**Sewer pipe inspection crawler with a powered camera elevator**

**Who needs it**
- We sell and service pipe survey equipment. Our customers are drain contractors and small water utilities.
- They want one crawler for house connections and main sewers, repaired with spare parts instead of replaced.

**Work**
- Travel in pipes from 200 mm bore.
- With the elevator fitted, pass a 400 mm pipe. Bring the lens to the middle of 600 to 800 mm pipes, set from the surface.
- Look square at the wall all the way round a joint, with its own light.
- Refitting between pipe sizes is allowed, on site, with hand tools.
- Drive at 10 m/min or more and tow 60 N of tether drag on the level.
- Survey for 7 hours on one charge.

**Environment**
- Outdoor, wet and gritty; IP68 to 50 m of water; -5 to 40 °C.
- The crew must be able to check the sealing at the roadside before each descent.

**Loads**
- Recovery by the tether: 1000 N.
- Lowering and lifting on a hook: 230 N.
- Downward on the camera, elevator standing still: 150 N.

**Safety and handling**
- Wheels stop within 1 s if the tether is cut or the surface stop button is pressed.
- No more than 25 kg.

**Must fit**
- Our stock tether: 6 mm, three twisted pairs for commands, video and the stop line. It carries no driving power.
- Its six-pin plug has an M24x1.5 locking collar. The matching bulkhead socket has an M16x1 thread.

**Volume and cost**
- 120 a year.
- Works cost under €9,000, for a catalogue price near €25,000. Avoid tooling that this volume can't repay.

## Design

**1. What the pipe and the water demand**

- Lens height: wheels whose treads end 105 mm from the middle plane stand √(R² − 105²) below the pipe's centre. That is 281 mm in a 600 mm pipe and 386 mm in an 800 mm pipe.
- Water: 50 m gives 4.9 bar.
- Pull: 60 N of tether drag plus an estimated 53 N of rolling resistance, on a 95 mm wheel radius, needs 5.4 N m a side.
- Energy: I allow 15 W for lamps, camera and boards, and 20 W for rolling half of the time, without tether drag. 25 W for 7 h is 175 Wh.

A fixed mast at 386 mm fails. In a 400 mm pipe the treads stand 170 mm below centre, so the lens would be 216 mm above it, outside the pipe. The lens has to move.

**2. Two wheel sizes on one hub**

A wheel for 200 mm pipes must be small and narrow, but then the hull clears the floor by only 17 mm, too little for debris in a main sewer. I therefore bond a 130 mm tyre to each hub and bolt a 190 mm wheel over it with four M6. Clearance rises to 47 mm.

For 200 mm pipes the large wheels and the elevator come off, and the camera goes on the nose. The small tyre has a square shoulder, so it meets the wall while the hub is still 2 mm clear.

**3. Four driven wheels, two motors, no shaft through the hull**

Four motors would double the gearheads, encoders and drivers. The cost aim rules that out. One 50 W motor a side drives a 10 mm lay shaft along the hull, and a 16:40 bevel pair turns each axle. The ratio is 51 × 2.5 = 127.5. Each side gives 6 N m rated against the 5.4 needed.

The small wheels set the speed. At the 121 deg/s that gives 12 m/min on the large ones, they would make only 8. The motors are therefore wound for 194 deg/s at the wheel, or 194 × π / 180 × 0.065 × 60 = 13.2 m/min on the small wheels. Rated torque then takes 2.1 A a motor, and the drivers' limit of 2.7 A leaves a peak of 7.5 N m a side. The crew sets the wheel size at the surface; on the large wheels the controller holds the motors to 121 deg/s, so that the survey takes no more from the battery.

Four rotating shaft seals in grit would be four ways into the battery's room. Instead, each axle turns a magnet ring inside a closed aluminium can, and the hub carries the outer ring. The coupling slips above 6 N m, which protects the gears.

The hub runs on two greased acetal bushes over a renewable stainless sleeve. The magnets stand 1.7 mm off the sleeve. After 0.85 mm of bush wear the hub rests on its retainer, in plain sight, before they touch.

**4. An arm that keeps the camera level**

A single lever would tilt the camera through 80° over its travel and need another motor to correct it. Two pairs of 286 mm links form a parallelogram that does this for nothing. From 10° to 90° the lens goes from 215 to 451 mm.

150 N on the camera at a reach of 286 × cos 10° = 282 mm is 42 N m. The arm's own weight adds an estimated 10.5, so the lift must hold 53 N m. Shared by two 21 × 6 mm rear links, that is 26.5 N m over 441 mm³, or 60 MPa of bending. The camera's overhang adds a pull of about 850 N along each link, or 7 MPa.

**5. Holding that load without power**

A 25-tooth bronze wheel on a single-start worm fits under a low hump. The drive is rated at 15 N m and peaks at 20, against 10.5 to raise the arm.

53 N m at an 18.8 mm pitch radius puts 2.8 kN along the worm, so a tandem pair of angular-contact bearings takes it. The lead angle is 4.8°, and greased, vibrating steel on bronze may not lock. At a friction of 0.04 the load turns the worm back with 1.1 N m. The motor's brake holds 0.01 × 181 = 1.8 N m.

**6. A camera that unplugs**

Endless roll plus a pan of 140° each way reaches every point of a joint. A six-way slip ring serves the roll. The pan wires pass through a hollow trunnion.

Carrier and nose have the same port: four M5 on 22 × 102 mm, two pin holes and a contact socket. Two jaws clamp the camera to either, and both sides stay sealed when it is off.

Each axis has a 12 mm gearmotor limited to 0.7 N m. Clutches slip at 0.9 N m (roll) and 1.0 N m (pan), so a knock doesn't strip the small brass gears. Sensors read the true angles after a slip. Rated torque is 0.35 and 0.3 N m; the drag of the pressure seals has still to be measured against it.

**7. Dry rooms that report a leak**

The hull is a 120 mm tube because a round wall carries pressure best: with the vacuum inside, 0.52 MPa × 60 / 2.7 mm is 12 MPa. A flat-sided box of that size would need thicker walls.

Hull, elevator and camera are each pumped down to 700 mbar through a check valve and stay so in use. A rise of 30 mbar warns of a leak before the descent. The valve opens outward at 0.15 bar if a cell gasses.

Those sensors can't see a leak in the two lamps, the nose plug or the carrier's wiring room. Each of these four has an M6 test valve. The hand pump's nozzle holds it open, and a gauge on the pump shows whether the vacuum stays. The nozzle is angled, since the small tyre leaves it only 20 mm beside the nose plug's valve.

**8. The tail takes the recovery pull**

I assume the tether pulls 30° off line. 500 N at 185 mm over the tube's 1787 mm³, plus the axial part, gives 54 MPa. A flange with four M5 carries it into the tail block.

**9. Making 120 a year**

- Housings, covers, carrier and camera head: milled 6061-T6. Tube, cans, hubs, rims and camera barrel: turned. Neither needs moulds or dies. Wet aluminium is to be anodised, mostly hard; the model still leaves the camera's barrel, cap, spindle and guard rail and the lamp rings bare.
- Links, side plates and cheeks: flat, so laser-cut; the links' and cheeks' pivots are reamed in a jig.
- Seal tracks: stainless 316, ground.
- Tyres: the only parts we mould. The large one is vulcanised on its grooved rim. Both are solid, so depth doesn't change them, at a price in mass.
- Bought: motors, bevel gears, worm wheel, magnet rings, bearings, seals, connectors, zoom camera, slip ring and a 194 Wh battery.

**10. Cables**

Twisted pairs carry bus and video from tail to carrier. The arm cable loops behind the lift shaft and is clipped to the web, so it bends instead of stretching. Outside cables join the base and the carrier with keyed plugs.

**Assembly**

1. Build motors, lay shafts and keel on the motor plate; screw it into the rear housing.
2. Add bearing plate, tail, board and battery; slide on the tube and front housing; close the nose.
3. Fit the four axle cartridges from the sides.
4. Build and close the elevator base; add side plates, links, web, carrier and lamps.
5. Build the head, hang it in the fork from below, close the guard and clamp the camera on.
6. Fit the nose plug, pump down and watch the pressures, then fit sleeves, wheels and tether.

**Service**

- Large wheel: four M6. Hub and bushes: four M3 more.
- Elevator: two M4, four M5 and its cable plug.
- Camera: four M5.

**Check against the brief**

- 200 mm pipe: met, on small wheels with the camera on the nose: the hubs clear the wall by 2 mm, the housings by 22.
- 400 mm pipe with elevator: met, 58 mm between lamps and roof.
- Lens centred, 600 to 800 mm: met; 281 and 386 mm lie within 215 to 451.
- View all round a joint: met. Light on the wall: to be tested, since only the ring light turns with the lens. The two 450 lm lamps point ahead and come off with the elevator.
- Refitting with hand tools: met.
- Speed: met at 18.5 V, 12 m/min on the large wheels and 13.2 on the small ones. At 15 V, five nearly empty cells, the small ones should still make 13.2 × 15 / 18.5 = 10.7 m/min; that speed is to be tested.
- Tow: 2 × (6 − 2.5) / 0.095 = 74 N; to be tested, since rolling resistance is an estimate.
- 7 h: 194 / 25 = 7.8 h without tether drag, but missed with the full 60 N. Rolling then takes 20 × 113 / 53 = 43 W, and the battery lasts 194 / (15 + 43 / 2) = 5.3 h. The longer hull must take a bigger one: 256 Wh, plus a reserve for cold and ageing. Constant rated pull leaves about 3 h on the large wheels and a little over 2 on the small ones.
- IP68 at 50 m: to be tested; the rotary seals are rated for 10 bar.
- -5 to 40 °C: to be tested. Charging is blocked below 2 °C.
- Grit: wear of wheel bushes, wipers and shaft seals is to be tested.
- Roadside sealing check: met for all seven rooms, with a hand pump that comes with the crawler. Sensors watch hull, elevator and camera; the pump's gauge shows the two lamps, the nose plug and the carrier's wiring room.
- 1000 N: tail tube met: 54 MPa, doubled at the flange's 2 mm fillet, is 108 against 240 for 6061-T6; the tether's anchorage in its plug is to be tested.
- 230 N: met with the elevator on; the rope is rated for 5 kN, and its clamp's four M3 take 58 N each, against about 1 kN at yield. Missed without it, since the loop comes off too. A low lifting bow must then go on the elevator's four M5 threads in the hull; its height in a 200 mm pipe and its balance with the camera on the nose have to be worked out.
- 150 N: links met: 60 + 7 = 67 MPa, tripled at a hole's edge, is 201 against 240. With the arm low, though, that load at the head tips the crawler forward: 150 N × 266 mm is 40 N m, against at most 36 from its weight. The rear wheels must move back on a longer hull until the weight holds that load. How far depends on the centre of gravity, still to be measured; the crawler must stay within 25 kg and still turn from a manhole into the pipe. Worm-tooth pressure is an estimated 830 MPa against about 1050 standing; to be tested.
- Stop within 1 s: not shown for the wheels. Lost commands stop the drive in 0.5 s, and a dead stop line opens the main switch, but the wheels have no brake. How long they coast, and whether they hold on a slope, is to be tested; if they roll on, the motors need power-off brakes like the lift's.
- 25 kg: to be weighed. The budget is 20 kg; adding up the pieces gives about 22.7, and the longer hull and bigger battery come on top.
- Stock tether: met, with its M24x1.5 collar, M16x1 socket and three pairs.
- Works cost: not costed; that has to be done before release, tyre moulds included. Two drive motors, laser-cut links, bought bevel gears and moulds for tyres only serve it.

The model that follows doesn't have the low lifting bow, the longer hull and the bigger battery yet, and I won't release it until all three are in.

design.py (build123d, millimetres) builds the pieces and their assembly, and ends with product, the parts list, where each made piece names the folder of its shop programs. Its other words: bodies: what moves as one, the first standing still; joins: how the copies of a body hold; joints: a tree, each at 0 in the pose drawn; stops: copies that meet at the end of a range; loops: pins that close a linkage; couples: gears, screws, belts and cables; rolls: how it runs on the floor; order: each copy with the way it comes from, and how far; show: about six seconds of the product at work; along: threaded on before the wire is fixed; yearly: how many are made in a year; spec: the ratings, loads, sizes and flows of such a product; drives: what moves each axis; tools: tool points with their payload; harnesses: wires and cables with their ends, holds and runs, cut to length; tolerances: datums, sizes and fits that matter, by piece. Part 1 of 4:

FILE: design.py
"""Battery sewer inspection crawler with a powered camera elevator. x: its left, y: its rear, z: up."""

import math
from functools import cache

from build123d import *


X, Y, Z = (1, 0, 0), (0, 1, 0), (0, 0, 1)
NX, NY, NZ = (-1, 0, 0), (0, -1, 0), (0, 0, -1)
SIDES = (1, -1)
CUT = Mode.SUBTRACT
BASE = (Align.CENTER, Align.CENTER, Align.MIN)


def polar(r, degrees):
    return r * math.cos(math.radians(degrees)), r * math.sin(math.radians(degrees))


def circle_of(d, count, first=0):
    return [polar(d / 2, first + 360 * k / count) for k in range(count)]


def mirrored(*points):
    return [(s * p[0], *p[1:]) for p in points for s in SIDES]


LIFT, LIFT_MIN, LIFT_MAX = 53.5, 10, 90  # links above level
ROLL, PAN, PAN_LIMIT = 24, 42, 140
WHEEL_TURN = -19

# Wheels; sizes along an axle count from the crawler's middle plane
TYRE_R, WHEELBASE, TYRE_RIBS = 95, 325, 48
TYRE_IN, TREAD_OUT, RIM_OUT = 76, 105, 132
RIM_SEAT_R, RIM_FLANGE_R, DISH_R, DISH_FLOOR = 68.5, 80, 66.5, 83.5
SMALL_R, SMALL_IN, SMALL_OUT, SMALL_RIBS = 65, 44, 73, 40
HUB_R, HUB_BORE_R, HUB_IN, HUB_OUT, HUB_FACE = 54, 35.5, 40.3, 70.2, 79
HUB_NOSE_R, HUB_RECESS_R, RETAINER_R = 40.4, 39.7, 38.7
RIM_SCREWS = circle_of(91, 4)
RIM_DRAINS = circle_of(124, 8, 22.5)
CAN_R, CAN_FLANGE, CAN_END, RETAINER_T = 26, 36.5, 73.5, 2.5
CAN_SCREWS = circle_of(67, 6, 30)
CAN_LAND, CAN_STEP, CAN_PILOT_R, SLEEVE_R = 37, 68, 22, 27
THRUST_WASHER_D, THRUST_WASHER_PLAY = 75, 0.4
BUSH_FLANGE, BUSH_SEAT, BUSH_LENGTH, WIPER_R, WIPER_T, WIPER_FLOOR = 3, 3.6, 13.6, 30, 3, 1.3
BUSH_PIN_R, BUSH_PIN_DEPTH, OUTER_MAGNET_BORE = 38, 6.5, 57.4
TYRE_KEYS, TYRE_KEY = (85, 97), (4, 0.8)  # grooves in the rim that the rubber fills
HUB_DRAINS = circle_of(97, 4, 20) + circle_of(97, 4, 70)
RETAINER_SCREWS = circle_of(12, 4, 75)
AXLE_BEARINGS, AXLE_PIN = (36, 49.5), 29.5
AXLE_Y = WHEELBASE / 2

# Hull; heights count from its axis
HULL_Z, HULL_R, HULL_BORE_R, HULL_WALL, TUBE_END, SPIGOT_END = 107, 60, 55, 2.7, 94, 78
HOUSING_HALF, HOUSING_TOP, HOUSING_BOTTOM, HOUSING_NECK, HOUSING_END = 32, 61, -55, 130, 196
HOUSING_POCKET_END = 177
AXLE_H = TYRE_R - HULL_Z
TUBE_SCREW_Y, TUBE_SCREW_ANGLES = 88, (68, 112, 235, 305)
COVER_T, NOSE_END, TAIL_END, TAIL_TUBE_END = 5, 220, 230, 362
COVER_SCREWS = mirrored((25, 40), (25, -40))
NOSE_H, MOUNT_SCREWS, MOUNT_PINS = 2.5, mirrored((11, 51), (11, -51)), mirrored((15, -37))  # the camera's port, alike on the nose and on the carrier
NOSE_HOLES = [(x, NOSE_H + z) for x, z in MOUNT_SCREWS]
NOSE_SCREWS = NOSE_HOLES[::2]
HOUSING_TOP_SCREWS = [(-8, 168), (-18.5, 168)]
NOSE_LEAD, NOSE_INSERT = (-6, -213), 22
SOCKET_FLAT, INSERT_FLAT, SOCKET_SHANK = 7, 10, 9.5  # the flats clock the nose port's contacts
PORT_H, TEST_PORT_Y, CHARGE_Y, TAIL_FLANGE = 30, 211, 222, 8
NOSE_VALVE = (20, -213, PORT_H)
TAIL_SCREWS, TAIL_TUBE_FLANGE, TAIL_SPIGOT = circle_of(41, 4, 45), 7, 8

# Wheel drive
LAY_X, MOTOR_X, SPUR_TEETH = 12.5, 16.5, 22
MOTOR_H = AXLE_H + math.sqrt(SPUR_TEETH**2 - (MOTOR_X - LAY_X) ** 2)
SPUR_LINE = math.degrees(math.atan2(MOTOR_H - AXLE_H, MOTOR_X - LAY_X))
PLATE_IN, PLATE_OUT, PLATE_R, MOTOR_LENGTH = 96, 106, 39, 102
MOTOR_CIRCLE = 26
MOTOR_SCREWS = circle_of(MOTOR_CIRCLE, 4, 45)
PLATE_SCREWS = mirrored((15, 30), (31, -12))
BEVEL_MODULE, PINION_TEETH, BEVEL_TEETH, BEVEL_FACE = 1.25, 16, 40, 7
PINION_BACK, PINION_PIN, SPUR_PIN = 35.5, 30, 12.5
LAY_BEARINGS = (-AXLE_Y + PINION_BACK + 0.5, PLATE_OUT - 5, AXLE_Y + PINION_BACK + 0.1)
LAY_ENDS, TIGHT_SEAT = (-143, 203), 18.985  # 19 N7 for a 6800 bearing
LAY_PINS = (-AXLE_Y + PINION_PIN, PLATE_OUT + 0.2 + SPUR_PIN, AXLE_Y + PINION_PIN)
KEEL_TOP, KEEL_T, KEEL_RIB = -25.5, 9, 7
KEEL_SCREWS = mirrored((10, KEEL_TOP - KEEL_T / 2))
SADDLE_Y, SADDLE_SCREW_X, BOARD_SCREW_X, BOARD_H = (12, 68), 26, 38, 29
MAIN_BOARD, BOARD_T = (84, 68), 1.6
MAIN_BOARD_Y = sum(SADDLE_Y) / 2
MAIN_BOARD_HOLES = mirrored(*[(BOARD_SCREW_X, y - MAIN_BOARD_Y) for y in SADDLE_Y])
BATTERY_Y, BATTERY_LENGTH, BATTERY_R, BATTERY_CHANNEL = -43, 68, 52.5, 30  # fifteen 18650 cells, lengthwise
BATTERY_TUNNEL = 19
MOTOR_KEY = 2  # DIN 6885

# Elevator base
BASE_HALF, BASE_FRONT, BASE_REAR = 36, -157, 150
TRAY_BOTTOM, TRAY_TOP, BASE_TOP, HUMP_TOP = HULL_Z + HOUSING_TOP, 199, 213, 237
TRAY_LEDGE, TRAY_FLOOR = 178, 171
TRAY_REBATES = [(-98, -6), (6, 37), (49, 138)]  # behind the side plates and open below
BASE_SCREWS, BASE_SCREW_SEAT = mirrored((31, -98), (31, 2), (31, 86), (31, 138)), 204
FOOT_SCREWS, FOOT_SEAT = mirrored((17, -150)), 184
BROW_SCREW, BROW_SEAT, BROW_HOLES = (0, -134), 201, mirrored((6.5, -152))
SIDE_T = 4
SIDE_SCREWS = [(-134, 191.5), (-40, 191.5), (122, 191.5)]
SIDE_SMALL_SCREWS, WEAR_PLATE_SCREWS = [(0, 175), (31, 190), (144, 175)], [(41, 194), (43, 181)]
WEAR_PLATE_T = 0.5  # the front link sweeps over its screws
COVER_PINS = mirrored((31, 18))
LUG_Y, LUG_Z = 115, 162
FRONT_ENTRY, REAR_ENTRY = (26, BASE_FRONT, 175.5), (16, BASE_REAR, 190)
PURGE_PORT = (-12, BASE_REAR, 188)
LIFT_BOARD, LIFT_BOARD_Y = (40, 96), -62
LIFT_BOARD_HOLES = mirrored((15.5, -43.5), (15.5, 43.5))
CLAMP_Y, CLAMP_LENGTH, LOOP_H, LOOP_D = -97, 38, 12, 4
CLAMP_FEET = mirrored((24, -14), (24, 16))
CLAMP_SCREWS, CLAMP_FACE_SCREWS = [(8, -9), (-8, 12)], [(-2, 8), (8, 8)]
LOOP_X, LOOP_RADII = 9, (8, 57, 27, 38)
LOOP_LEG, SWAGE_D, SWAGE_LENGTH = 8, 8, 9

# Links
FRONT_PIVOT, REAR_PIVOT, LINK_LENGTH = (56.5, 191), (108, 213), 286
LINK_IN, LINK_T, LINK_HALF = 43, 6, 10.5
PIVOT_STEP = (REAR_PIVOT[0] - FRONT_PIVOT[0], REAR_PIVOT[1] - FRONT_PIVOT[1])
PIVOT_SHOULDER = 14
HUB_SCREWS = circle_of(26, 4)
WEB_SCREWS, WEB_ENDS, WEB_BACK, WEB_EDGE, WEB_T = (97, 179), (58, 190), 19, -7, 2
PAD_ENDS, PAD_HALF, PAD_T, NOTCH_AT, NOTCH_R = (66, 170), 21, 13, 164, 14
PAD_SCREWS = (82, 134)
CLIP_AT, CLIP_X, CLIP_REACH = (72, 150), 26, 8
TIE_ROD, TIE_WASHER_T, REAR_LINK_SCREW = (230, 11), 1.5, (250, 2)
LINK_HOLES = [*[(s, 7.5) for s in WEB_SCREWS], (REAR_LINK_SCREW[0], 9)]
REAR_STOP = 9  # folded, the rear links lie on the front links
FRONT_STOP = PIVOT_STEP[0] * polar(1, LIFT_MIN)[1] + PIVOT_STEP[1] * polar(1, LIFT_MIN)[0] - REAR_STOP

# Lift drive
WORM_MODULE, WORM_D, WORM_TEETH, WORM_HALF = 1.5, 18, 25, 11
WORM_ANGLE = math.degrees(math.asin(WORM_MODULE / WORM_D))
WORM_LEAD = math.pi * WORM_MODULE / math.cos(math.radians(WORM_ANGLE))
WORM_WHEEL_R = WORM_TEETH * WORM_LEAD / (2 * math.pi)
WORM_CENTRES = WORM_WHEEL_R + WORM_D / 2
WORM_Z = REAR_PIVOT[1] - WORM_CENTRES
FRAME_ENDS, FRAME_HALF, WORM_BEARINGS, WORM_SET_SCREW = (-30, 30), 13, (-30, 13.5), -18  # the rear one is a tandem pair, and carries the arm
FRAME_SCREWS, FRAME_PINS = mirrored((18, -23), (18, 19)), mirrored((18, -12))
FLANGE_T, FLANGE_SCREWS = 3, mirrored((11, 10.5), (11, -10.5))
LIFT_MOTOR_SCREWS, LIFT_MOTOR_LENGTH = circle_of(20, 4), 84
LIFT_SHAFT_R, LIFT_HEX = 7.5, 12
LIFT_KEY, LIFT_KEY_ENDS, LIFT_KEY_FLOOR = 5, (-16, 9), 4.5  # DIN 6885 A 5x5x25
LIFT_COLLAR, LIFT_COLLAR_R, LIFT_BUSH_D, LIFT_SEAL_FLOOR, MAGNET_AT = (10, 17.7), 9.5, 20, 30.5, 13.5
SENSOR_SCREWS, SENSOR_T = [(-11.5, -7.5), (-11.5, 7.5)], 3

# Carrier; sizes count from the upper front pivot
CHEEK_IN, CHEEK_T, DECK_TOP, DECK_T = 52, 4, 31, 10
CARRIER_FRONT, CARRIER_BACK, CARRIER_HALF, CAMERA_H = -23, -1, 24, -26
WING_SCREWS, DECK_SCREWS = [(-13, -13), (-13, 24)], [(6, 26), (26, 26)]
SPARE_SCREWS = [(18, -7.5), (54, 7.5), (68, 18)]
LATCH_SCREWS = [(-13, -32.5), (-13, -45.5)]
LAMP_X, LAMP_H, LAMP_FRONT, LAMP_HALF, LAMP_LENGTH, LAMP_DEPTH = 38, 47, 4, 16, 31, 17
LAMP_SCREWS = [(-7, -27.5), (7, -27.5)]
LAMP_RING_SCREWS, LAMP_WIRE = circle_of(27, 4, 45), -13.5
LAMP_BORE, LAMP_WINDOW_D, LAMP_WINDOW_T = 17, 20, 3
LAMP_VALVE, CARRIER_VALVE = -9.5, (11, -9)
ARM_ENTRY, LAMP_ENTRIES = (0, -14.5), mirrored((11, -26))
LID_T, LID_SCREWS, CARRIER_SOCKET, CARRIER_FLOOR = COVER_T, mirrored((17, 15.5), (17, -39.5)), CAMERA_H + PORT_H - NOSE_H, -8

# Camera; z runs forward from the upper front pivot, y along the pan axis
BARREL_R, CAP_BACK, BARREL_BACK, FORK_ROOT, PAN_AT, FORK_TIP, FORK_HALF = 44, 62, 78, 150, 203, 251, 31
MOUNT_FRONT, MOUNT_SEAT = 52, 35
MOUNT_END, MOUNT_TONGUE, JAW_HEEL, MOUNT_SOCKET = 42, (45.5, 29), 55, PORT_H - NOSE_H
MOUNT_HALF, MOUNT_FLANK_SCREWS, FLANK_SEAT = CARRIER_HALF - 0.1, [(10, 31.5), (36, 31.5)], 22
SPINDLE_SCREWS, SPINDLE_SEAT, SPINDLE_END = mirrored((18.5, 23), (18.5, -23)), 46, 104.5
SPINDLE_FLANGE, SPINDLE_FLANGE_R = 60, 43.5
ROLL_SLEEVE_R, ROLL_V_RING, PAN_V_RING, V_RING_WIDTH = 12.5, 36, 26, 6
CAP_SCREWS, CAP_SEAT, CAP_END, ROOM_R = circle_of(77, 4, 21), 72, 93, 28
ROLL_BEARINGS, ROLL_GEAR_AT, ROLL_PLATE_AT, CAMERA_BOARD_AT = (68, 82), 96, 105, 115
ROLL_SEAL_FLOOR, ROLL_THREAD, ROLL_CLIP_AT = 66.5, (90.7, 95), 101
ROLL_SEAT_R, PAN_SEAT_R, CLUTCH_T = 8, 4, 0.5
ROLL_POSTS, CAMERA_BOARD_R = circle_of(45, 3, 60), 26.5
SMALL_MODULE, SMALL_TEETH, ROLL_TEETH, PAN_TEETH, SMALL_FACE = 0.5, 18, 64, 74, 3.5
ROLL_MOTOR_X = SMALL_MODULE * (SMALL_TEETH + ROLL_TEETH) / 2 + 0.1
PAN_MOTOR_X = SMALL_MODULE * (SMALL_TEETH + PAN_TEETH) / 2 + 0.1
SMALL_MOTOR_SCREWS = [(0, 4.5), (0, -4.5)]  # N20 gearmotor face
GUARD_BACK, GUARD_NOSE, GUARD_HALF, GUARD_T, GUARD_CROWN, GUARD_SEAT, WIRE_HOLE = 86, 222, 32, 6, 7.5, 4, 136
GUARD_LONG_SCREWS = mirrored((22, 97), (22, 130))
GUARD_SHORT_SCREWS = mirrored((22, 163), (22, 196), (18, 234))
TRUNNION_SCREWS, TRUNNION_SCREW_SEAT = [(0, 8.5), (0, -8.5)], 42
TRUNNION_FLANGE, TRUNNION_SEAT, TRUNNION_R, TRUNNION_TIP = 33.8, 38.5, 5.99, 18.6
HEAD_SIZE, HEAD_FRONT, HEAD_R, BEZEL_T, LENS_PLATE_T = (78, 60), 27, 51, 6, 1.5
HEAD_LEDGE, PAN_BEARINGS, PAN_GEAR_FACE, PAN_MOTOR_FACE, PAN_STOP_R, PAN_CLIP_AT = 18, (24, 20.8), (17.5, 20), 9, 21.5, 20.2
PAN_CAP_D, PAN_CAP_SEAT, PAN_CAP_SCREWS, PAN_SEAL_D = 42, 28, mirrored((23.5, 9), (23.5, -9)), 22
BRACKET_PINS, BLOCK_HALF = [(-27.5, 12.3), (-27.5, -12.3)], 16
BRACKET_T, BRACKET_HEEL_T, BRACKET_HEEL_H = 3.5, 5, 10
BRACKET_TOP = HEAD_LEDGE + BRACKET_T
HEAD_DEPTH, HEAD_PORT = 60, -44.5
BEZEL_SCREWS = mirrored((34, 25), (34, -25))
LEDS = mirrored(*[polar(27, a) for a in (-45, 0, 45)])
LENS_SCREWS = mirrored(*[polar(28, a) for a in (-67.5, -22.5, 22.5, 67.5)])
BRACKET_SCREWS, BLOCK_SCREWS = [(-28.5, 7), (-28.5, -7)], [(-14, -13), (14, 13)]
LED_BOARD, LED_BOARD_HOLES = (64, 46), [(0, 19.5), (0, -19.5)]

# Plugs: their nets from pin 1 on
MOTOR_NETS = "{0}_M1 {0}_M2 +3V3 GND {0}_A {0}_B"
LIFT_NETS = MOTOR_NETS.format("LIFT") + " VBAT BRAKE"
TETHER_NETS = "RUN GND BUS_A BUS_B VIDEO_P VIDEO_N"
NOSE_NETS = "VBAT GND BUS_A BUS_B VIDEO_P VIDEO_N"
PORT_NETS = NOSE_NETS.replace("VBAT", "PORT")
ARM_NETS = NOSE_NETS.replace("VBAT", "CAMERA") + " LAMPS LAMP"
HEAD_NETS = "RING +12V +12V GND VIDEO_P VIDEO_N ZOOM +3V3 GND PAN_M1 PAN_M2 ANGLE"
CHARGE_NETS, THERMISTOR_NETS, ANGLE_NETS = "CHARGE GND PILOT", "NTC GND", "+3V3 GND ANGLE"

# Standard parts
PITCH = {1.6: 0.35, 2: 0.4, 2.5: 0.45, 3: 0.5, 4: 0.7, 5: 0.8, 6: 1, 8: 1.25, 10: 1.5}
CLEARANCE = {1.6: 1.8, 2: 2.4, 2.5: 2.9, 3: 3.4, 4: 4.5, 5: 5.5, 6: 6.6}
CAP_HEAD = {1.6: 3, 2: 3.8, 2.5: 4.5, 3: 5.5, 4: 7, 5: 8.5}
BUTTON_HEAD = {3: 5.7, 4: 7.6, 5: 9.5, 6: 10.5}
SUNK_HEAD = {1.6: 3, 2: 3.8, 3: 6.72, 4: 8.96}
BEARINGS = {"708": (8, 12.5, 22, 7), "708 DT": (8, 12.5, 22, 14), "6001": (12, 17.1, 28, 8), "6800": (10, 12.9, 19, 5), "6804": (20, 23.8, 32, 7)}


# ---------------------------------------------------------------- sketches and features


def across(y):
    """The plane at y, with x to the left and its own y up; its normal points forward."""
    return Plane.XZ.offset(-y)


def outline(*corners):
    """A polygon; a third number rounds that corner."""
    with BuildSketch() as sketch:
        points = [c[:2] for c in corners]
        area = sum(a[0] * b[1] - a[1] * b[0] for a, b in zip(points, points[1:] + points[:1]))
        Polygon(*(points if area > 0 else points[::-1]), align=None)
        for x, y, r in (c for c in corners if len(c) > 2):
            fillet(sketch.vertices().sort_by_distance((x, y, 0))[0], r)
    return sketch.sketch


def symmetric(*half):
    return outline(*half, *[(-c[0], *c[1:]) for c in half[::-1]])


def box(x0, x1, y0, y1, r=0):
    with BuildSketch() as sketch:
        w, h = abs(x1 - x0), abs(y1 - y0)
        with Locations(((x0 + x1) / 2, (y0 + y1) / 2)):
            if not r:
                Rectangle(w, h)
            elif 2 * r < min(w, h) - 1e-6:
                RectangleRounded(w, h, r)
            else:
                SlotOverall(max(w, h), min(w, h), rotation=0 if w > h else 90)
    return sketch.sketch


def discs(d, *centres):
    with BuildSketch() as sketch:
        with Locations(*(centres or [(0, 0)])):
            Circle(d / 2)
    return sketch.sketch


def flatted(d, flat, y=0):
    """A disc about (0, y) with a flat so far below its centre."""
    return discs(d, (0, y)) & box(-d, d, y - flat, y + d)


def band(sketch, inner, outer):
    """The strip that runs round a sketch, between two distances from it."""
    wire = sketch.face().outer_wire()
    return Face(wire.offset_2d(outer), [wire.offset_2d(inner)])


def blended(sketch, r):
    """The sketch with its inside corners filled to a radius."""
    return Face(sketch.face().outer_wire().offset_2d(r).offset_2d(-r))


def prism(plane, sketch, amount, mode=Mode.ADD):
    extrude(plane * sketch, amount, dir=plane.z_dir, mode=mode)


def turned(*profile, mode=Mode.ADD):
    """A profile of (radius, z) turned about z."""
    revolve(Plane.XZ * outline(*profile), Axis.Z, mode=mode)


def sink(points, way, profile):
    """Takes a profile of (radius, depth) away at each point."""
    tool = Solid.revolve(Face(Wire.make_polygon([(r, 0, z) for r, z in profile])), 360, Axis.Z)
    add([Plane(p, z_dir=way) * tool for p in points], mode=CUT)


def drilled(points, way, d, depth, blind=False, reamed=False):
    r = d / 2
    sink(points, way, [(0, -1), (r, -1), (r, depth), (0, depth + 0.6 * r * blind)])


def tapped(points, way, m, depth, blind=True, pitch=None):
    pitch = pitch or PITCH[m]
    r, core, floor = m / 2, (m - pitch) / 2, depth + 2 * pitch
    end = [(core, depth), (core, floor), (0, floor + 0.6 * core)] if blind else [(0, depth)]
    sink(points, way, [(0, -1), (r, -1), (r, depth), *end])


def countersunk(points, way, m, depth):
    r, head = CLEARANCE[m] / 2, SUNK_HEAD[m] / 2
    sink(points, way, [(0, 0), (head, 0), (r, head - r), (r, depth), (0, depth)])


def counterbored(points, way, d, height):
    """Room for a screw's head; the points lie on its seat."""
    sink(points, way, [(0, -height), (d / 2, -height), (d / 2, 0), (0, 0)])


def bored(points, way, d, depth):
    """An H7 seat with a flat floor and a lead-in."""
    r = d / 2
    sink(points, way, [(0, 0), (r + 0.5, 0), (r, 0.5), (r, depth), (0, depth)])


def kidney(r, start, end, width):
    """A slot along an arc about the origin."""
    with BuildSketch() as sketch:
        SlotArc(Edge.make_three_point_arc(*[polar(r, a) for a in (start, (start + end) / 2, end)]), width)
    return sketch.sketch


def hexagon(af):
    return outline(*circle_of(af / math.cos(math.radians(30)), 6))


def on_z(points, z):
    return [(x, y, z) for x, y in points]


def on_y(points, y):
    return [(x, y, z) for x, z in points]


def on_x(points, x):
    return [(x, y, z) for y, z in points]


def half_tooth(module, teeth, r, backlash):
    """Half the angle of a 20 degree involute tooth at radius r."""
    pitch_r, pressure = module * teeth / 2, math.radians(20)
    there = math.acos(min(1, pitch_r * math.cos(pressure) / r))
    return math.degrees((math.pi * module / 2 - backlash) / (2 * pitch_r) + math.tan(pressure) - pressure - math.tan(there) + there)


def gear(module, teeth, backlash):
    """A spur gear's outline, with a tooth on +x."""
    pitch_r, step = module * teeth / 2, 360 / teeth
    root, tip = pitch_r - 1.25 * module, pitch_r + module
    start = max(root, pitch_r * math.cos(math.radians(20)))
    flank = [(r, half_tooth(module, teeth, r, backlash)) for r in (start, (start + tip) / 2, tip)]
    edges = []
    for k in range(teeth):
        up = [polar(r, k * step - a) for r, a in flank]
        down = [polar(r, k * step + a) for r, a in flank[::-1]]
        floor = [polar(root, k * step + flank[0][1]), polar(root, (k + 1) * step - flank[0][1])]
        gap = [down[-1], *floor, polar(start, (k + 1) * step - flank[0][1])] if start > root else floor
        edges += [Edge.make_three_point_arc(*up), Edge.make_line(up[-1], down[0]), Edge.make_three_point_arc(*down)]
        edges += [Edge.make_line(a, b) for a, b in zip(gap, gap[1:])]
    return Face(Wire(edges))


def bevel(teeth, mate, bore, hub):
    """A straight bevel gear with its apex at the origin and a tooth on +x; hub: its profile behind the teeth."""
    cone, m = math.atan2(teeth, mate), BEVEL_MODULE
    reach = m * math.hypot(teeth, mate) / 2
    virtual, toe = teeth / math.cos(cone), 1 - BEVEL_FACE / reach

    def spot(height, k=1.0):
        return k * (reach * math.sin(cone) + height * math.cos(cone)), k * (reach * math.cos(cone) - height * math.sin(cone))

    def gap(k):
        flank = [(spot(h * m, k), 180 / teeth - half_tooth(m, virtual, m * (virtual / 2 + h), 0.08) / math.cos(cone)) for h in (-1.25, -0.3, 0.5, 1.25)]
        return Wire.make_polygon([(*polar(r, s * a), z) for s in SIDES for (r, z), a in flank[::s]])

    face = spot(-1.5 * m, toe)
    turned((bore / 2, face[1]), face, spot(m, toe), spot(m), spot(-1.6 * m), *hub, (bore / 2, hub[-1][1]))
    space = Solid.make_loft([gap(toe - 0.02), gap(1.02)], ruled=True)
    add([space.rotate(Axis.Z, 360 * (k + 0.5) / teeth) for k in range(teeth)], mode=CUT)


# ---------------------------------------------------------------- standard parts


@cache
def make_ring(bore, outside, length):
    with BuildPart() as part:
        turned((bore / 2, 0), (outside / 2, 0), (outside / 2, length), (bore / 2, length))
    return part.part


@cache
def make_screw(standard, m, length):
    r = m / 2
    if standard == "ISO4762":
        head = [(r, 0), (CAP_HEAD[m] / 2, 0), (CAP_HEAD[m] / 2, 0.9 * m), (CAP_HEAD[m] / 2 - 0.1 * m, m), (0, m)]
    elif standard == "ISO7380":
        rim = BUTTON_HEAD[m] / 2
        head = [(r, 0), (rim, 0), (rim, 0.1 * m), (0.85 * rim, 0.3 * m), (0.45 * rim, 0.55 * m), (0, 0.55 * m)]
    elif standard == "ISO4026":
        head = [(r, 0), (0, 0)]
    else:
        head = [(r, r - SUNK_HEAD[m] / 2), (SUNK_HEAD[m] / 2, 0), (0, 0)]
    with BuildPart() as part:
        turned((0, -length), (0.76 * r, -length), (r, 0.12 * m - length), *head)
        prism(Plane.XY.offset(head[-1][1]), hexagon(0.55 * m), -0.4 * m, CUT)
    return part.part


@cache
def make_lock_nut(m):
    af, flats, height = {3: (5.5, 2.4, 4), 4: (7, 3.2, 5), 6: (10, 5.2, 7)}[m]
    with BuildPart() as part:
        prism(Plane.XY, hexagon(af), flats)
        Cylinder(0.45 * af, height, align=BASE)
        Cylinder(m / 2, height, align=BASE, mode=CUT)
    return part.part


@cache
def make_o_ring(bore, cord):
    with BuildPart() as part:
        Torus((bore + cord) / 2, cord / 2)
    return part.part


@cache
def make_spring_pin(d, length):
    r = d / 2 + 0.045
    with BuildPart() as part:
        turned((0.3 * d, 0), (r - 0.2, 0), (r, 0.6), (r, length - 0.6), (r - 0.2, length), (0.3 * d, length))
        prism(Plane.XY, box(0, d, -0.1, 0.1), length, CUT)
    return part.part


def make_dowel(d, length):
    r = d / 2 + 0.004
    with BuildPart() as part:
        turned((0, 0), (r - 0.1, 0), (r, 0.35), (r, length - 0.35), (r - 0.1, length), (0, length))
    return part.part


def make_axle_circlip():  # DIN 472 28x1.2
    with BuildPart() as part:
        lugs = (discs(28) - discs(19.8)) & box(0, 15, -7, 7)
        prism(Plane.XY, discs(29.4) - discs(24.8, (0.6, 0)) + lugs - box(0, 15, -2.5, 2.5) - discs(2, polar(12, 23), polar(12, -23)), 1.2)
    return part.part


def make_roll_circlip():  # a single turn of flat wire: it has no lugs, and clears the roll nut's neck by 2.6
    with BuildPart() as part:
        prism(Plane.XY, discs(33.7) - discs(28.9) - box(0, 20, -3.5, 3.5), 1.14)
    return part.part


@cache
def make_lip_seal(shaft, outside, width):
    """Its open side, at +z, faces the water."""
    r, rim, wall = shaft / 2, outside / 2 + 0.04, (outside - shaft) / 8
    with BuildPart() as part:
        turned((r + 0.3, 0), (rim, 0), (rim, width), (rim - wall, width), (rim - wall, width / 2), (r + 0.3 + wall, width / 2), (r + wall, width), (r + 0.3, width),
               (r - 0.15, width - 0.6), (r + 0.3, width / 2))
    return part.part


@cache
def make_v_ring(seat):
    """Type A, stretched on to its seat and fitted 6 wide; its lip is drawn into the face that it wipes."""
    r, bore = seat / 2, seat / 2 - 0.4
    with BuildPart() as part:
        turned((bore, 0), (r + 4, 0), (r + 4, 3.3), (r + 1.2, 3.3), (r + 4.2, 5.6), (r + 3.8, 6.15), (bore, 3.6))
    return part.part


def make_shaft_circlip(bore, outside, thickness):
    with BuildPart() as part:
        prism(Plane.XY, discs(outside, (-0.3, 0)) - discs(bore) - box(0, outside, -0.6, 0.6), thickness)
    return part.part


def make_tolerance_ring(shaft_r, bore_r, length):
    with BuildPart() as part:
        prism(Plane.XY, discs(2 * bore_r + 0.08) - discs(2 * shaft_r - 0.08) - box(0, 2 * bore_r, -0.5, 0.5), length)
    return part.part


def make_cord_seal(sketch):
    """A 2 mm O-ring as it lies in the groove round an opening."""
    path = sketch.face().outer_wire().offset_2d(2.8)
    with BuildPart() as part:
        sweep(Plane(path @ 0, z_dir=path % 0) * discs(2), path)
    return part.part


def seal_groove(plane, sketch):
    prism(plane, band(sketch, 1.45, 4.15), -1.5, CUT)


def v_ring_groove(seat):
    return discs(seat + 11) - discs(seat)


def make_pivot_screw():
    with BuildPart() as part:
        turned((0, -PIVOT_SHOULDER - 8), (2.4, -PIVOT_SHOULDER - 8), (3, -PIVOT_SHOULDER - 7.4), (3, -PIVOT_SHOULDER), (3.98, -PIVOT_SHOULDER), (3.98, 0), (6.5, 0), (6.5, 1), (4, 3), (0, 3))
        prism(Plane.XY.offset(3), hexagon(4), -2.5, CUT)
    return part.part


def make_pivot_bush():
    with BuildPart() as part:
        turned((4.03, -1), (7.5, -1), (7.5, 0), (5.025, 0), (5.025, LINK_T), (4.03, LINK_T))
    return part.part


def make_lead_ferrule():
    with BuildPart() as part:
        turned((0, -7), (4, -7), (4, 0), (6, 0), (6, 3.5), (4, 7), (0, 7))
    return part.part


@cache
def make_bulkhead_socket(m, head):
    with BuildPart() as part:
        turned((0, -7), (m / 2, -7), (m / 2, 0), (head / 2, 0), (head / 2, 2), (m / 2, 2), (m / 2, 8), (0, 8))
    return part.part


@cache
def make_cable_plug(m, head):
    with BuildPart() as part:
        turned((m / 2, 2), (head / 2, 2), (head / 2, 9), (head / 2 - 1, 9.5), (m / 2, 15), (0, 15), (0, 8), (m / 2, 8))
    return part.part


# ---------------------------------------------------------------- hull


def lay_tunnel(play=0.0):
    return box(-LAY_X - 12.5 + play, LAY_X + 12.5 - play, AXLE_H - 12.5 + play, AXLE_H + 12.5 - play, 12.5)


def wire_room():
    return box(-17, 17, PORT_H - 12, PORT_H + 14, 8.5)


def housing_section():
    return symmetric((HOUSING_HALF, HOUSING_BOTTOM, 4), (HOUSING_HALF, HOUSING_TOP, 9))


def tube_screws(r, y):
    """Each radial screw's point at radius r, and the way in."""
    return [((polar(r, a)[0], y, polar(r, a)[1]), (-polar(1, a)[0], 0, -polar(1, a)[1])) for a in TUBE_SCREW_ANGLES]


def make_hull_tube():
    bore = [(HULL_BORE_R + 0.6, TUBE_END), (HULL_BORE_R, TUBE_END - 1.2), (HULL_BORE_R, 83.4), (HULL_BORE_R + 1.9, 83.4), (HULL_BORE_R + 1.9, 80), (HULL_BORE_R, 80),
            (HULL_BORE_R, 76), (HULL_R - HULL_WALL, 76)]
    with BuildPart() as part:
        turned((HULL_R, -TUBE_END), (HULL_R, TUBE_END), *bore, *[(r, -z) for r, z in bore[::-1]])
        for a in TUBE_SCREW_ANGLES:
            countersunk([(*polar(HULL_R, a), s * TUBE_SCREW_Y) for s in SIDES], (*polar(-1, a), 0), 4, 5.5)
    return part.part


def make_drive_housing():
    with BuildPart() as part:
        prism(across(HOUSING_NECK), discs(2 * HULL_R), HOUSING_NECK - TUBE_END)
        prism(across(TUBE_END), discs(2 * HULL_BORE_R - 0.1), TUBE_END - SPIGOT_END)
        chamfer(part.edges().sort_by(Axis.Y)[0], 1)
        prism(across(HOUSING_NECK), blended(discs(2 * HULL_R) + box(-BASE_HALF, BASE_HALF, 0, HOUSING_TOP, 1) + housing_section(), 10.3), HOUSING_NECK - 100)
        prism(across(HOUSING_END), housing_section(), HOUSING_END - 100)
        for s in SIDES:  # room for the elevator's lug, the small wheel and the can's flange
            prism(Plane.YZ.offset(s * BASE_HALF), box(TUBE_END, HOUSING_END, 48, 70), s * 20, CUT)
            prism(Plane.YZ.offset(s * (SMALL_IN - 1.5)), discs(2 * SMALL_R + 4, (AXLE_Y, AXLE_H)), s * 20, CUT)
            prism(Plane.YZ.offset(s * HOUSING_HALF), discs(84, (AXLE_Y, AXLE_H)), s * 20, CUT)
            bored([(s * HOUSING_HALF, AXLE_Y, AXLE_H)], (-s, 0, 0), 56, HOUSING_HALF)
            tapped([(s * HOUSING_HALF, AXLE_Y + y, AXLE_H + z) for y, z in CAN_SCREWS], (-s, 0, 0), 3, 7)
            tapped([(s * BASE_HALF, LUG_Y, LUG_Z - HULL_Z)], (-s, 0, 0), 5, 10)
        # gear rooms and wire way
        bored([(0, SPIGOT_END, 0)], Y, 2 * PLATE_R, PLATE_OUT - SPIGOT_END)
        prism(across(PLATE_OUT), symmetric((23.7, -25.5, 13), (32.7, 23.1, 13)), -18, CUT)
        prism(across(HOUSING_END), lay_tunnel(), HOUSING_END - PLATE_OUT, CUT)
        prism(across(HOUSING_END), wire_room(), HOUSING_END - 127, CUT)
        for pocket in (box(-10.5, 10.5, PORT_H - 12, 51.5, 10.5), box(-21, 21, -6.5, 15.5, 10.5), box(-21, 21, -50.5, -27.5, 10.5)):  # a floor stays between wires and gears
            prism(across(SPIGOT_END), pocket, SPIGOT_END - HOUSING_POCKET_END, CUT)
        for start, end in ((-39, 52), (128, 219)):  # lightening pockets
            prism(across(SPIGOT_END), kidney(46.5, start, end, 10), -14, CUT)
        tapped(on_y(PLATE_SCREWS, PLATE_OUT), Y, 3, 7)
        tapped(on_y(COVER_SCREWS, HOUSING_END), NY, 4, 9)
        tapped(on_y(NOSE_HOLES, HOUSING_END), NY, 5, 9.5)
        tapped(on_z(HOUSING_TOP_SCREWS, HOUSING_TOP), NZ, 4, 5.5)
        tapped([(x, -y, HOUSING_TOP) for x, y in FOOT_SCREWS], NZ, 4, 10.5)
        for point, way in tube_screws(HULL_BORE_R, TUBE_SCREW_Y):
            tapped([point], way, 4, 8.5)
    return part.part


def make_nose_cover():
    face = -HOUSING_END - COVER_T
    with BuildPart() as part:
        prism(across(-HOUSING_END), housing_section(), COVER_T)
        seal_groove(across(-HOUSING_END - 1.5), lay_tunnel())
        seal_groove(across(-HOUSING_END - 1.5), wire_room())
        countersunk(on_y(COVER_SCREWS, face), Y, 4, COVER_T)
        drilled(on_y(NOSE_HOLES, face), Y, CLEARANCE[5], COVER_T)
        drilled([(x, face, NOSE_H + z) for x, z in MOUNT_PINS], Y, 3.3, COVER_T)
        prism(across(-HOUSING_END), flatted(16.1, SOCKET_FLAT + 0.05, PORT_H), COVER_T, CUT)
    return part.part


def make_nose_plug():
    back = -HOUSING_END - COVER_T
    with BuildPart() as part:
        prism(across(back), box(-20, 20, -44, 44), NOSE_END + back)
        prism(Plane.YZ.offset(1), outline((back, -57), (back, 61), (back - 8, 61), (-NOSE_END, 44), (-NOSE_END, -44), (back - 8, -57)), 19)
        for s in SIDES:  # finger grips
            prism(Plane.YZ.offset(s * 20), box(-216, -207, -25, 21, 4.5), -s * 1.5, CUT)
        prism(across(back), flatted(NOSE_INSERT, INSERT_FLAT + 0.05, PORT_H), 7, CUT)
        prism(across(back), discs(NOSE_INSERT - 3, (0, PORT_H)), 17, CUT)
        tapped([(*NOSE_LEAD, 44)], NZ, 8, 9)
        tapped([NOSE_VALVE], NX, 6, 11.5, blind=False)
        counterbored(on_y(NOSE_SCREWS, back - 3), Y, 10, 17)
        drilled(on_y(NOSE_SCREWS, back), NY, CLEARANCE[5], 3)
    return part.part


def make_nose_socket():
    with BuildPart() as part:
        prism(Plane.XY, discs(19), 3)
        prism(Plane.XY, flatted(16, SOCKET_FLAT), -SOCKET_SHANK)
    return part.part


def make_nose_socket_nut():
    with BuildPart() as part:
        prism(Plane.XY, hexagon(19) - discs(16), 3)
    return part.part


def make_nose_plug_insert():
    with BuildPart() as part:
        prism(Plane.XY, flatted(NOSE_INSERT - 0.1, INSERT_FLAT), 4)
    return part.part


def make_tail_block():
    with BuildPart() as part:
        prism(across(HOUSING_END + TAIL_FLANGE), housing_section(), TAIL_FLANGE)
        prism(across(HOUSING_END), blended(lay_tunnel() + box(-20, 20, AXLE_H - 14.9, AXLE_H + 14.9), 8.3), -13)
        prism(across(TAIL_END), symmetric((20, AXLE_H - 20, 5), (20, AXLE_H + 18, 5), (11, AXLE_H + 25, 8.5), (11, HOUSING_TOP)), TAIL_END - HOUSING_END)
        prism(across(TAIL_END), box(-40, 40, AXLE_H + 23, 70), TAIL_END - CHARGE_Y, CUT)
        prism(across(HOUSING_END), lay_tunnel(0.04), 2)
        seal_groove(across(HOUSING_END), lay_tunnel())
        seal_groove(across(HOUSING_END), wire_room())
        bored(mirrored((LAY_X, HOUSING_END - 2, AXLE_H)), Y, TIGHT_SEAT, LAY_BEARINGS[2] + 7 - HOUSING_END)
        counterbored(mirrored((LAY_X, LAY_BEARINGS[2] + 6, AXLE_H)), Y, 16, 1)
        drilled([(0, HOUSING_END, PORT_H)], Y, 14, 18, blind=True)
        tapped([(0, CHARGE_Y, PORT_H)], NY, 12, 8, blind=False, pitch=1)
        drilled(on_y(COVER_SCREWS, HOUSING_END), Y, CLEARANCE[4], TAIL_FLANGE)
        bored([(0, TAIL_END, AXLE_H)], NY, 26, TAIL_SPIGOT + 0.5)
        drilled([(0, TAIL_END, AXLE_H)], NY, 16, 19.5, blind=True)
        tapped([(x, TAIL_END, AXLE_H + z) for x, z in TAIL_SCREWS], NY, 5, 10.5)
        drilled([(0, TEST_PORT_Y, HOUSING_TOP)], NZ, 9, HOUSING_TOP - AXLE_H - 3, blind=True)
        tapped([(0, TEST_PORT_Y, HOUSING_TOP)], NZ, 10, 9, pitch=1)
    return part.part


def make_tail_tube():
    length, r = TAIL_TUBE_END - TAIL_END, 12.97
    with BuildPart() as part:
        turned((0, -TAIL_SPIGOT), (r - 0.6, -TAIL_SPIGOT), (r, 1 - TAIL_SPIGOT), (r, -5.2), (11.45, -5.2), (11.45, -2.5), (r, -2.5), (r, 0), (25.5, 0),
               (25.5, TAIL_TUBE_FLANGE), (14, TAIL_TUBE_FLANGE, 2), (14, length), (0, length))
        drilled([(0, 0, -TAIL_SPIGOT)], Z, 18, length - 8, blind=True)
        tapped([(0, 0, length)], NZ, 16, 16, blind=False, pitch=1)
        drilled(on_z(TAIL_SCREWS, 0), Z, CLEARANCE[5], TAIL_TUBE_FLANGE)
    return part.part


def make_relief_plug():  # a check valve: a hand pump's cup draws the room's air out through it, and it vents the hull if a cell gasses
    with BuildPart() as part:
        turned((0, -7), (5, -7), (5, 0), (7, 0), (7, 4), (6, 5), (0, 5))
        prism(Plane.XY.offset(5), hexagon(4) + discs(2, *circle_of(9, 6)), -3, CUT)
    return part.part


def make_test_valve():  # the hand pump's nozzle holds it open, so that the pump's gauge reads the room
    with BuildPart() as part:
        turned((0, -6), (3, -6), (3, 0), (4.5, 0), (4.5, 3), (4, 3.5), (0, 3.5))
        prism(Plane.XY.offset(3.5), hexagon(3), -2, CUT)
    return part.part


def make_charge_cap():
    with BuildPart() as part:
        turned((6, 2), (9, 2), (9, 12), (8, 13), (0, 13), (0, 8.5), (6, 8.5))
        prism(Plane.XY.offset(2), discs(3, *circle_of(19.6, 10)), 11, CUT)
    return part.part


def make_tether_socket():
    with BuildPart() as part:
        turned((0, -10), (8, -10), (8, 0), (14, 0), (14, 8), (12, 8), (12, 22), (0, 22))
    return part.part


def make_tether_plug():
    with BuildPart() as part:
        turned((12, 9), (17.5, 9), (19, 11), (19, 50), (17, 52), (15, 52), (15, 56), (18, 56), (18, 60), (0, 60), (0, 22), (12, 22))
        prism(Plane.XY.offset(9), discs(6, *circle_of(41, 12)), 43, CUT)
    return part.part


def make_tether_boot():
    with BuildPart() as part:
        turned((0, 60), (17.5, 60), (16, 80), (15, 81), (10.5, 108), (8, 111), (4.5, 138), (0, 138))
    return part.part


# ---------------------------------------------------------------- chassis and wheel drives


def motor_screws():
    return mirrored(*[(MOTOR_X + x, MOTOR_H + z) for x, z in circle_of(MOTOR_CIRCLE, 4, SPUR_LINE + 45)])


def wire_notch():
    return box(-6.5, 6.5, 23, 50, 6.5)


def make_motor_plate():
    thickness = PLATE_OUT - PLATE_IN
    with BuildPart() as part:
        prism(across(PLATE_OUT), discs(2 * PLATE_R - 0.08), thickness)
        prism(across(PLATE_OUT), wire_notch(), thickness, CUT)
        bored(mirrored((LAY_X, PLATE_OUT, AXLE_H)), NY, TIGHT_SEAT, 5)
        drilled(mirrored((LAY_X, PLATE_OUT, AXLE_H)), NY, 16, thickness)
        drilled(mirrored((MOTOR_X, PLATE_OUT, MOTOR_H)), NY, 16, thickness, reamed=True)
        countersunk(on_y(motor_screws(), PLATE_OUT), NY, 3, thickness)
        countersunk(on_y(KEEL_SCREWS, PLATE_OUT), NY, 4, thickness)
        drilled(on_y(PLATE_SCREWS, PLATE_OUT), NY, CLEARANCE[3], thickness)
    return part.part


def make_bearing_plate():
    with BuildPart() as part:
        prism(across(-PLATE_IN), discs(2 * PLATE_R - 0.6), 8)
        prism(across(-PLATE_IN), wire_notch(), 8, CUT)
        prism(across(-PLATE_IN), discs(22, *mirrored((19, 14.5))), 8, CUT)
        prism(across(-PLATE_IN), lay_tunnel(0.05), -PLATE_IN - LAY_BEARINGS[0])
        bored(mirrored((LAY_X, LAY_BEARINGS[0], AXLE_H)), Y, TIGHT_SEAT, 5)
        drilled(mirrored((LAY_X, LAY_BEARINGS[0], AXLE_H)), Y, 16, -PLATE_IN - LAY_BEARINGS[0])
        countersunk(on_y(KEEL_SCREWS, -PLATE_IN - 8), Y, 4, 8)
    return part.part


def make_keel():
    with BuildPart() as part:
        prism(Plane.XY.offset(KEEL_TOP), symmetric((16, -PLATE_IN), (16, -76, 8.5), (40, -76, 3), (40, 76, 3), (16, 76, 8.5), (16, PLATE_IN)), -KEEL_T)
        prism(Plane.XY.offset(KEEL_TOP), box(-16, 16, -68, 4, 9), -KEEL_T, CUT)
        prism(Plane.XY.offset(KEEL_TOP - KEEL_T), box(-36, 36, 18, 62, 6.5) + box(-36, -19, -72, 6, 6.5) + box(19, 36, -72, 6, 6.5), KEEL_T - 2.5, CUT)
        for s in SIDES:  # these ribs stand in the pack's tunnel and keep it off the lay shafts
            prism(Plane.XY.offset(KEEL_TOP), box(s * 16, s * (BATTERY_TUNNEL - 0.1), BATTERY_Y - 30, BATTERY_Y + 30, 1), KEEL_RIB)
        for s in SIDES:
            tapped(on_y(KEEL_SCREWS, s * PLATE_IN), (0, -s, 0), 4, 10)
        drilled(mirrored(*[(SADDLE_SCREW_X, y, KEEL_TOP) for y in SADDLE_Y]), NZ, CLEARANCE[3], KEEL_T)
    return part.part


def make_board_saddle():
    with BuildPart() as part:
        prism(across(4), symmetric((42, KEEL_TOP, 2), (42, BOARD_H), (34, BOARD_H), (34, -16, 3.5), (21, -16), (18, -19)), 8)
        tapped(mirrored((BOARD_SCREW_X, 0, BOARD_H)), NZ, 3, 8)
        tapped(mirrored((SADDLE_SCREW_X, 0, KEEL_TOP)), Z, 3, -16 - KEEL_TOP, blind=False)
    return part.part


def battery_section():
    return discs(2 * BATTERY_R) & box(-60, 60, KEEL_TOP + 1, 60)


def make_battery():
    with BuildPart() as part:
        prism(across(BATTERY_LENGTH / 2), battery_section(), BATTERY_LENGTH)
        prism(across(BATTERY_LENGTH / 2), box(-BATTERY_TUNNEL, BATTERY_TUNNEL, -40, -5.5, 6), BATTERY_LENGTH, CUT)
        prism(across(BATTERY_LENGTH / 2), box(-4, 4, BATTERY_CHANNEL, 60, 4), BATTERY_LENGTH, CUT)
    return part.part


def make_battery_pad():
    with BuildPart() as part:
        prism(Plane.XY, box(-10, 10, -32, 32, 2), 1)
    return part.part


def make_battery_buffer():  # between the pack and the front saddle: a knock does not reach the motors' encoders
    with BuildPart() as part:
        prism(Plane.XY, box(BATTERY_Y + BATTERY_LENGTH / 2, SADDLE_Y[0] - 4, KEEL_TOP, 10, 1), 8)
    return part.part

def make_battery_strap():
    girth = battery_section() + symmetric((40, KEEL_TOP - KEEL_T), (math.sqrt(BATTERY_R**2 - (KEEL_TOP + 1) ** 2), KEEL_TOP + 1))
    with BuildPart() as part:
        prism(across(10), band(girth, 0.01, 1.2), 20)
    return part.part


def make_desiccant(width, length):
    with BuildPart() as part:
        prism(Plane.XY, box(-width / 2, width / 2, -length / 2, length / 2, 4), 5)
    return part.part


def make_board(size, holes):
    with BuildPart() as part:
        prism(Plane.XY, box(-size[0] / 2, size[0] / 2, -size[1] / 2, size[1] / 2, 3), BOARD_T)
        prism(Plane.XY, discs(3.2, *holes), BOARD_T, CUT)
    return part.part


def make_main_board():
    return make_board(MAIN_BOARD, MAIN_BOARD_HOLES)


def make_gearmotor(d, length, pilot, shaft, screws, m):
    with BuildPart() as part:
        r = d / 2
        turned((0, -length), (r - 1, -length), (r - 1, 10 - length), (r, 10 - length), (r, 0), (pilot / 2, 0), (pilot / 2, 2), (shaft / 2, 2), (shaft / 2, -6), (0, -6))
        prism(Plane.XY, discs(m, *screws), -7, CUT)
    return part.part


@cache
def make_output_shaft(d, length, flat):
    with BuildPart() as part:
        turned((0, -5), (d / 2 - 0.01, -5), (d / 2 - 0.01, length), (0, length))
        prism(Plane.XY.offset(length), box(d / 2 - 0.5, d, -d, d), -flat, CUT)
    return part.part


def make_keyed_shaft():
    with BuildPart() as part:
        turned((0, -5), (3.99, -5), (3.99, 26), (0, 26))
        prism(Plane.XY.offset(25), box(3, 4.8, 0.01 - MOTOR_KEY / 2, MOTOR_KEY / 2 - 0.01), -14)
    return part.part


def spur_blank(bore):
    r = bore / 2
    turned((r + 0.3, 0), (6.3, 0), (6.3, 1), (SPUR_TEETH / 2 + 1, 1), (SPUR_TEETH / 2 + 1, 9), (9, 9), (9, 16), (r + 0.3, 16), (r, 15.7), (r, 0.3))


def hobbed(module, teeth, z0, z1):
    """Cuts the teeth in a turned blank."""
    prism(Plane.XY.offset(z0), Face(Wire.make_circle(module * (teeth / 2 + 3)), [Wire.make_circle(module * (teeth / 2 - 1.5))]), z1 - z0, CUT)
    prism(Plane.XY.offset(z0), Face(gear(module, teeth, 0.08 * module).outer_wire(), [Wire.make_circle(module * (teeth / 2 - 1.5))]), z1 - z0)


def make_motor_gear():
    with BuildPart() as part:
        spur_blank(8)
        hobbed(1, SPUR_TEETH, 1, 9)
        prism(Plane.XY, box(0, 5, -MOTOR_KEY / 2, MOTOR_KEY / 2), 16, CUT)
        tapped([(9, 0, SPUR_PIN)], NX, 4, 6, blind=False)
    return part.part


def make_lay_gear():
    with BuildPart() as part:
        spur_blank(10)
        hobbed(1, SPUR_TEETH, 1, 9)
        drilled([(0, 9, SPUR_PIN)], NY, 3, 18, reamed=True)
    return part.part


def make_lay_shaft():
    (front, rear), r = LAY_ENDS, 5
    with BuildPart() as part:
        turned((0, front), (r - 0.5, front), (r, front + 0.5), (r, rear - 0.5), (r - 0.5, rear), (0, rear))
        drilled([(0, r, z) for z in LAY_PINS], NY, 3, 2 * r, reamed=True)
    return part.part


def make_bevel_pinion():
    with BuildPart() as part:
        bevel(PINION_TEETH, BEVEL_TEETH, 10, [(9, 26.5), (9, 34.5), (6.3, 34.5), (6.3, PINION_BACK)])
        drilled([(0, 9, PINION_PIN)], NY, 3, 18)
    return part.part


def make_bevel_gear():
    with BuildPart() as part:
        bevel(BEVEL_TEETH, PINION_TEETH, 12, [(22, 13), (10, 13), (10, 21), (8.3, 21), (8.3, AXLE_BEARINGS[0] - LAY_X - 0.1)])
        drilled([(0, 10, AXLE_PIN - LAY_X)], NY, 3, 20)
    return part.part


def make_axle():
    shoulder = AXLE_BEARINGS[1] + 8
    with BuildPart() as part:
        turned((0, 21.5), (5.5, 21.5), (5.99, 22), (5.99, 35.5), (6.005, 35.9), (6.005, shoulder), (8.02, shoulder), (8.02, 64), (7.5, 64.5), (0, 64.5))
        drilled([(0, 6, AXLE_PIN)], NY, 3, 12, reamed=True)
    return part.part


def make_rotor_cup():
    with BuildPart() as part:
        turned((16.6, 42), (21, 42), (21, 43), (19.47, 43), (19.47, 64), (19, 64.5), (8, 64.5), (8, 60), (8.5, 59.5), (16.6, 59.5))
    return part.part


def make_bearing_carrier():  # slides into the can, up to the shoulder that takes the bevel gear's thrust
    clip, floor = AXLE_BEARINGS[0], AXLE_BEARINGS[1] + 8
    with BuildPart() as part:
        turned((14.4, 33), (24.98, 33), (24.98, 40.7), (24.8, 41), (16, 41), (16, floor + 1.2), (12.5, floor + 1.2), (12.5, floor), (14, floor),
               (14, clip), (14.7, clip), (14.7, clip - 1.3), (14, clip - 1.3), (14, 33.4))  # DIN 472 groove
    return part.part


def make_axle_spacer():
    return make_ring(24, 27.9, AXLE_BEARINGS[1] - AXLE_BEARINGS[0] - 8)


def make_axle_inner_spacer():  # backs the outboard inner ring while the axle is pressed in
    return make_ring(12.2, 16.5, AXLE_BEARINGS[1] - AXLE_BEARINGS[0] - 8)


def make_barrier_can():  # the fixed wall between the two rings of the magnetic coupling
    with BuildPart() as part:
        turned((25.4, 25.5), (27.5, 25.5), (27.97, 26.2), (27.97, 27.3), (26.45, 27.3), (26.45, 30), (27.97, 30), (27.97, HOUSING_HALF), (38, HOUSING_HALF),
               (38, CAN_FLANGE), (SLEEVE_R, CAN_FLANGE), (SLEEVE_R, CAN_LAND), (CAN_R, CAN_LAND), (CAN_R, CAN_STEP - 1.5), (CAN_R - 1.5, CAN_STEP), (CAN_PILOT_R, CAN_STEP),
               (CAN_PILOT_R, CAN_END - 0.5), (CAN_PILOT_R - 0.5, CAN_END), (0, CAN_END), (0, 65.5), (24.4, 65.5), (24.4, 41), (25, 41), (25, 25.9))
        countersunk(on_z(CAN_SCREWS, CAN_FLANGE), NZ, 3, CAN_FLANGE - HOUSING_HALF)
        tapped(on_z(RETAINER_SCREWS, CAN_END), NZ, 3, 4.5)
    return part.part


# ---------------------------------------------------------------- wheels


def make_wheel_hub():
    r = HUB_BORE_R
    with BuildPart() as part:
        turned((r + 0.5, HUB_IN), (HUB_NOSE_R, HUB_IN), (HUB_NOSE_R, SMALL_IN), (HUB_R - 0.5, SMALL_IN), (HUB_R, SMALL_IN + 0.5), (HUB_R, SMALL_OUT), (HUB_R + 2, SMALL_OUT),
               (HUB_R + 2, SMALL_OUT + 2), (HUB_R - 0.05, SMALL_OUT + 2), (HUB_R - 0.05, HUB_FACE - 0.6), (HUB_R - 0.65, HUB_FACE),
               (HUB_RECESS_R, HUB_FACE), (HUB_RECESS_R, HUB_OUT), (r + 0.5, HUB_OUT), (r, HUB_OUT - 0.5), (r, HUB_IN + 0.5))
        for k in range(4):  # lightening pockets
            prism(Plane.XY.offset(HUB_FACE), kidney(44.8, 90 * k + 16, 90 * k + 74, 15), SMALL_IN + 2 - HUB_FACE, CUT)
        drilled(on_z(HUB_DRAINS, SMALL_IN + 2), NZ, 5, 2)  # each pocket is hosed out and drains through two holes
        tapped(on_z(RIM_SCREWS, HUB_FACE), NZ, 6, 13)
        for z, inward in ((HUB_IN, Z), (HUB_OUT, NZ)):
            drilled([(BUSH_PIN_R, 0, z)], inward, 3, BUSH_PIN_DEPTH, blind=True)
    return part.part


def make_wheel_bush():  # its skirt lines the magnet ring; a pin in the notch keeps it from turning when the cold eases its fit
    r, bore, skirt, flange = HUB_BORE_R + 0.045, SLEEVE_R + 0.15, OUTER_MAGNET_BORE / 2 - 0.03, HUB_RECESS_R - 0.3
    with BuildPart() as part:
        turned((bore, WIPER_FLOOR), (WIPER_R, WIPER_FLOOR), (WIPER_R, 0.3 - BUSH_FLANGE), (WIPER_R + 0.3, -BUSH_FLANGE), (flange, -BUSH_FLANGE), (flange, 0), (r, 0),
               (r, BUSH_SEAT - 0.4), (r - 0.4, BUSH_SEAT), (skirt, BUSH_SEAT), (skirt, BUSH_LENGTH - 0.4), (skirt - 0.3, BUSH_LENGTH), (bore, BUSH_LENGTH))
        prism(Plane.XY, box(BUSH_PIN_R - 1.9, flange + 4, -1.6, 1.6, 1.3), -BUSH_FLANGE, CUT)
    return part.part


def make_wear_sleeve():  # the wheel's renewable journal, which covers the whole of the can's wall
    r, bore, length = SLEEVE_R, CAN_R + 0.04, CAN_END - CAN_LAND - 0.2
    with BuildPart() as part:
        turned((bore, 0), (r, 0), (r, length - 1), (r - 0.3, length), (bore, length))
    return part.part


def make_wheel_thrust_washer():  # it rides on the journal, which centres it through all of the wheel's end play
    with BuildPart() as part:
        prism(Plane.XY, discs(THRUST_WASHER_D) - discs(2 * SLEEVE_R + THRUST_WASHER_PLAY), CAN_LAND - CAN_FLANGE)
    return part.part


def make_wheel_retainer():  # with worn bushes the hub comes down on its rim, in plain sight, before the magnet ring is bared
    bore, lip = CAN_PILOT_R + 0.03, CAN_STEP + 0.3 - CAN_END
    with BuildPart() as part:
        turned((0, 0), (bore, 0), (bore, lip + 0.4), (bore + 0.4, lip), (CAN_R - 0.4, lip), (CAN_R, lip + 0.4), (CAN_R, 0), (RETAINER_R, 0), (RETAINER_R, 1.5), (12, RETAINER_T), (0, RETAINER_T))
        drilled(on_z(RETAINER_SCREWS, RETAINER_T), NZ, CLEARANCE[3], RETAINER_T)
    return part.part


def tyre_seat():
    width, floor = TYRE_KEY[0], RIM_SEAT_R - TYRE_KEY[1]
    keys = [p for z in TYRE_KEYS for p in ((RIM_SEAT_R, z), (floor, z), (floor, z + width), (RIM_SEAT_R, z + width))]
    return [(RIM_FLANGE_R, TYRE_IN), (RIM_FLANGE_R, TYRE_IN + 2), (RIM_SEAT_R, TYRE_IN + 2), *keys]
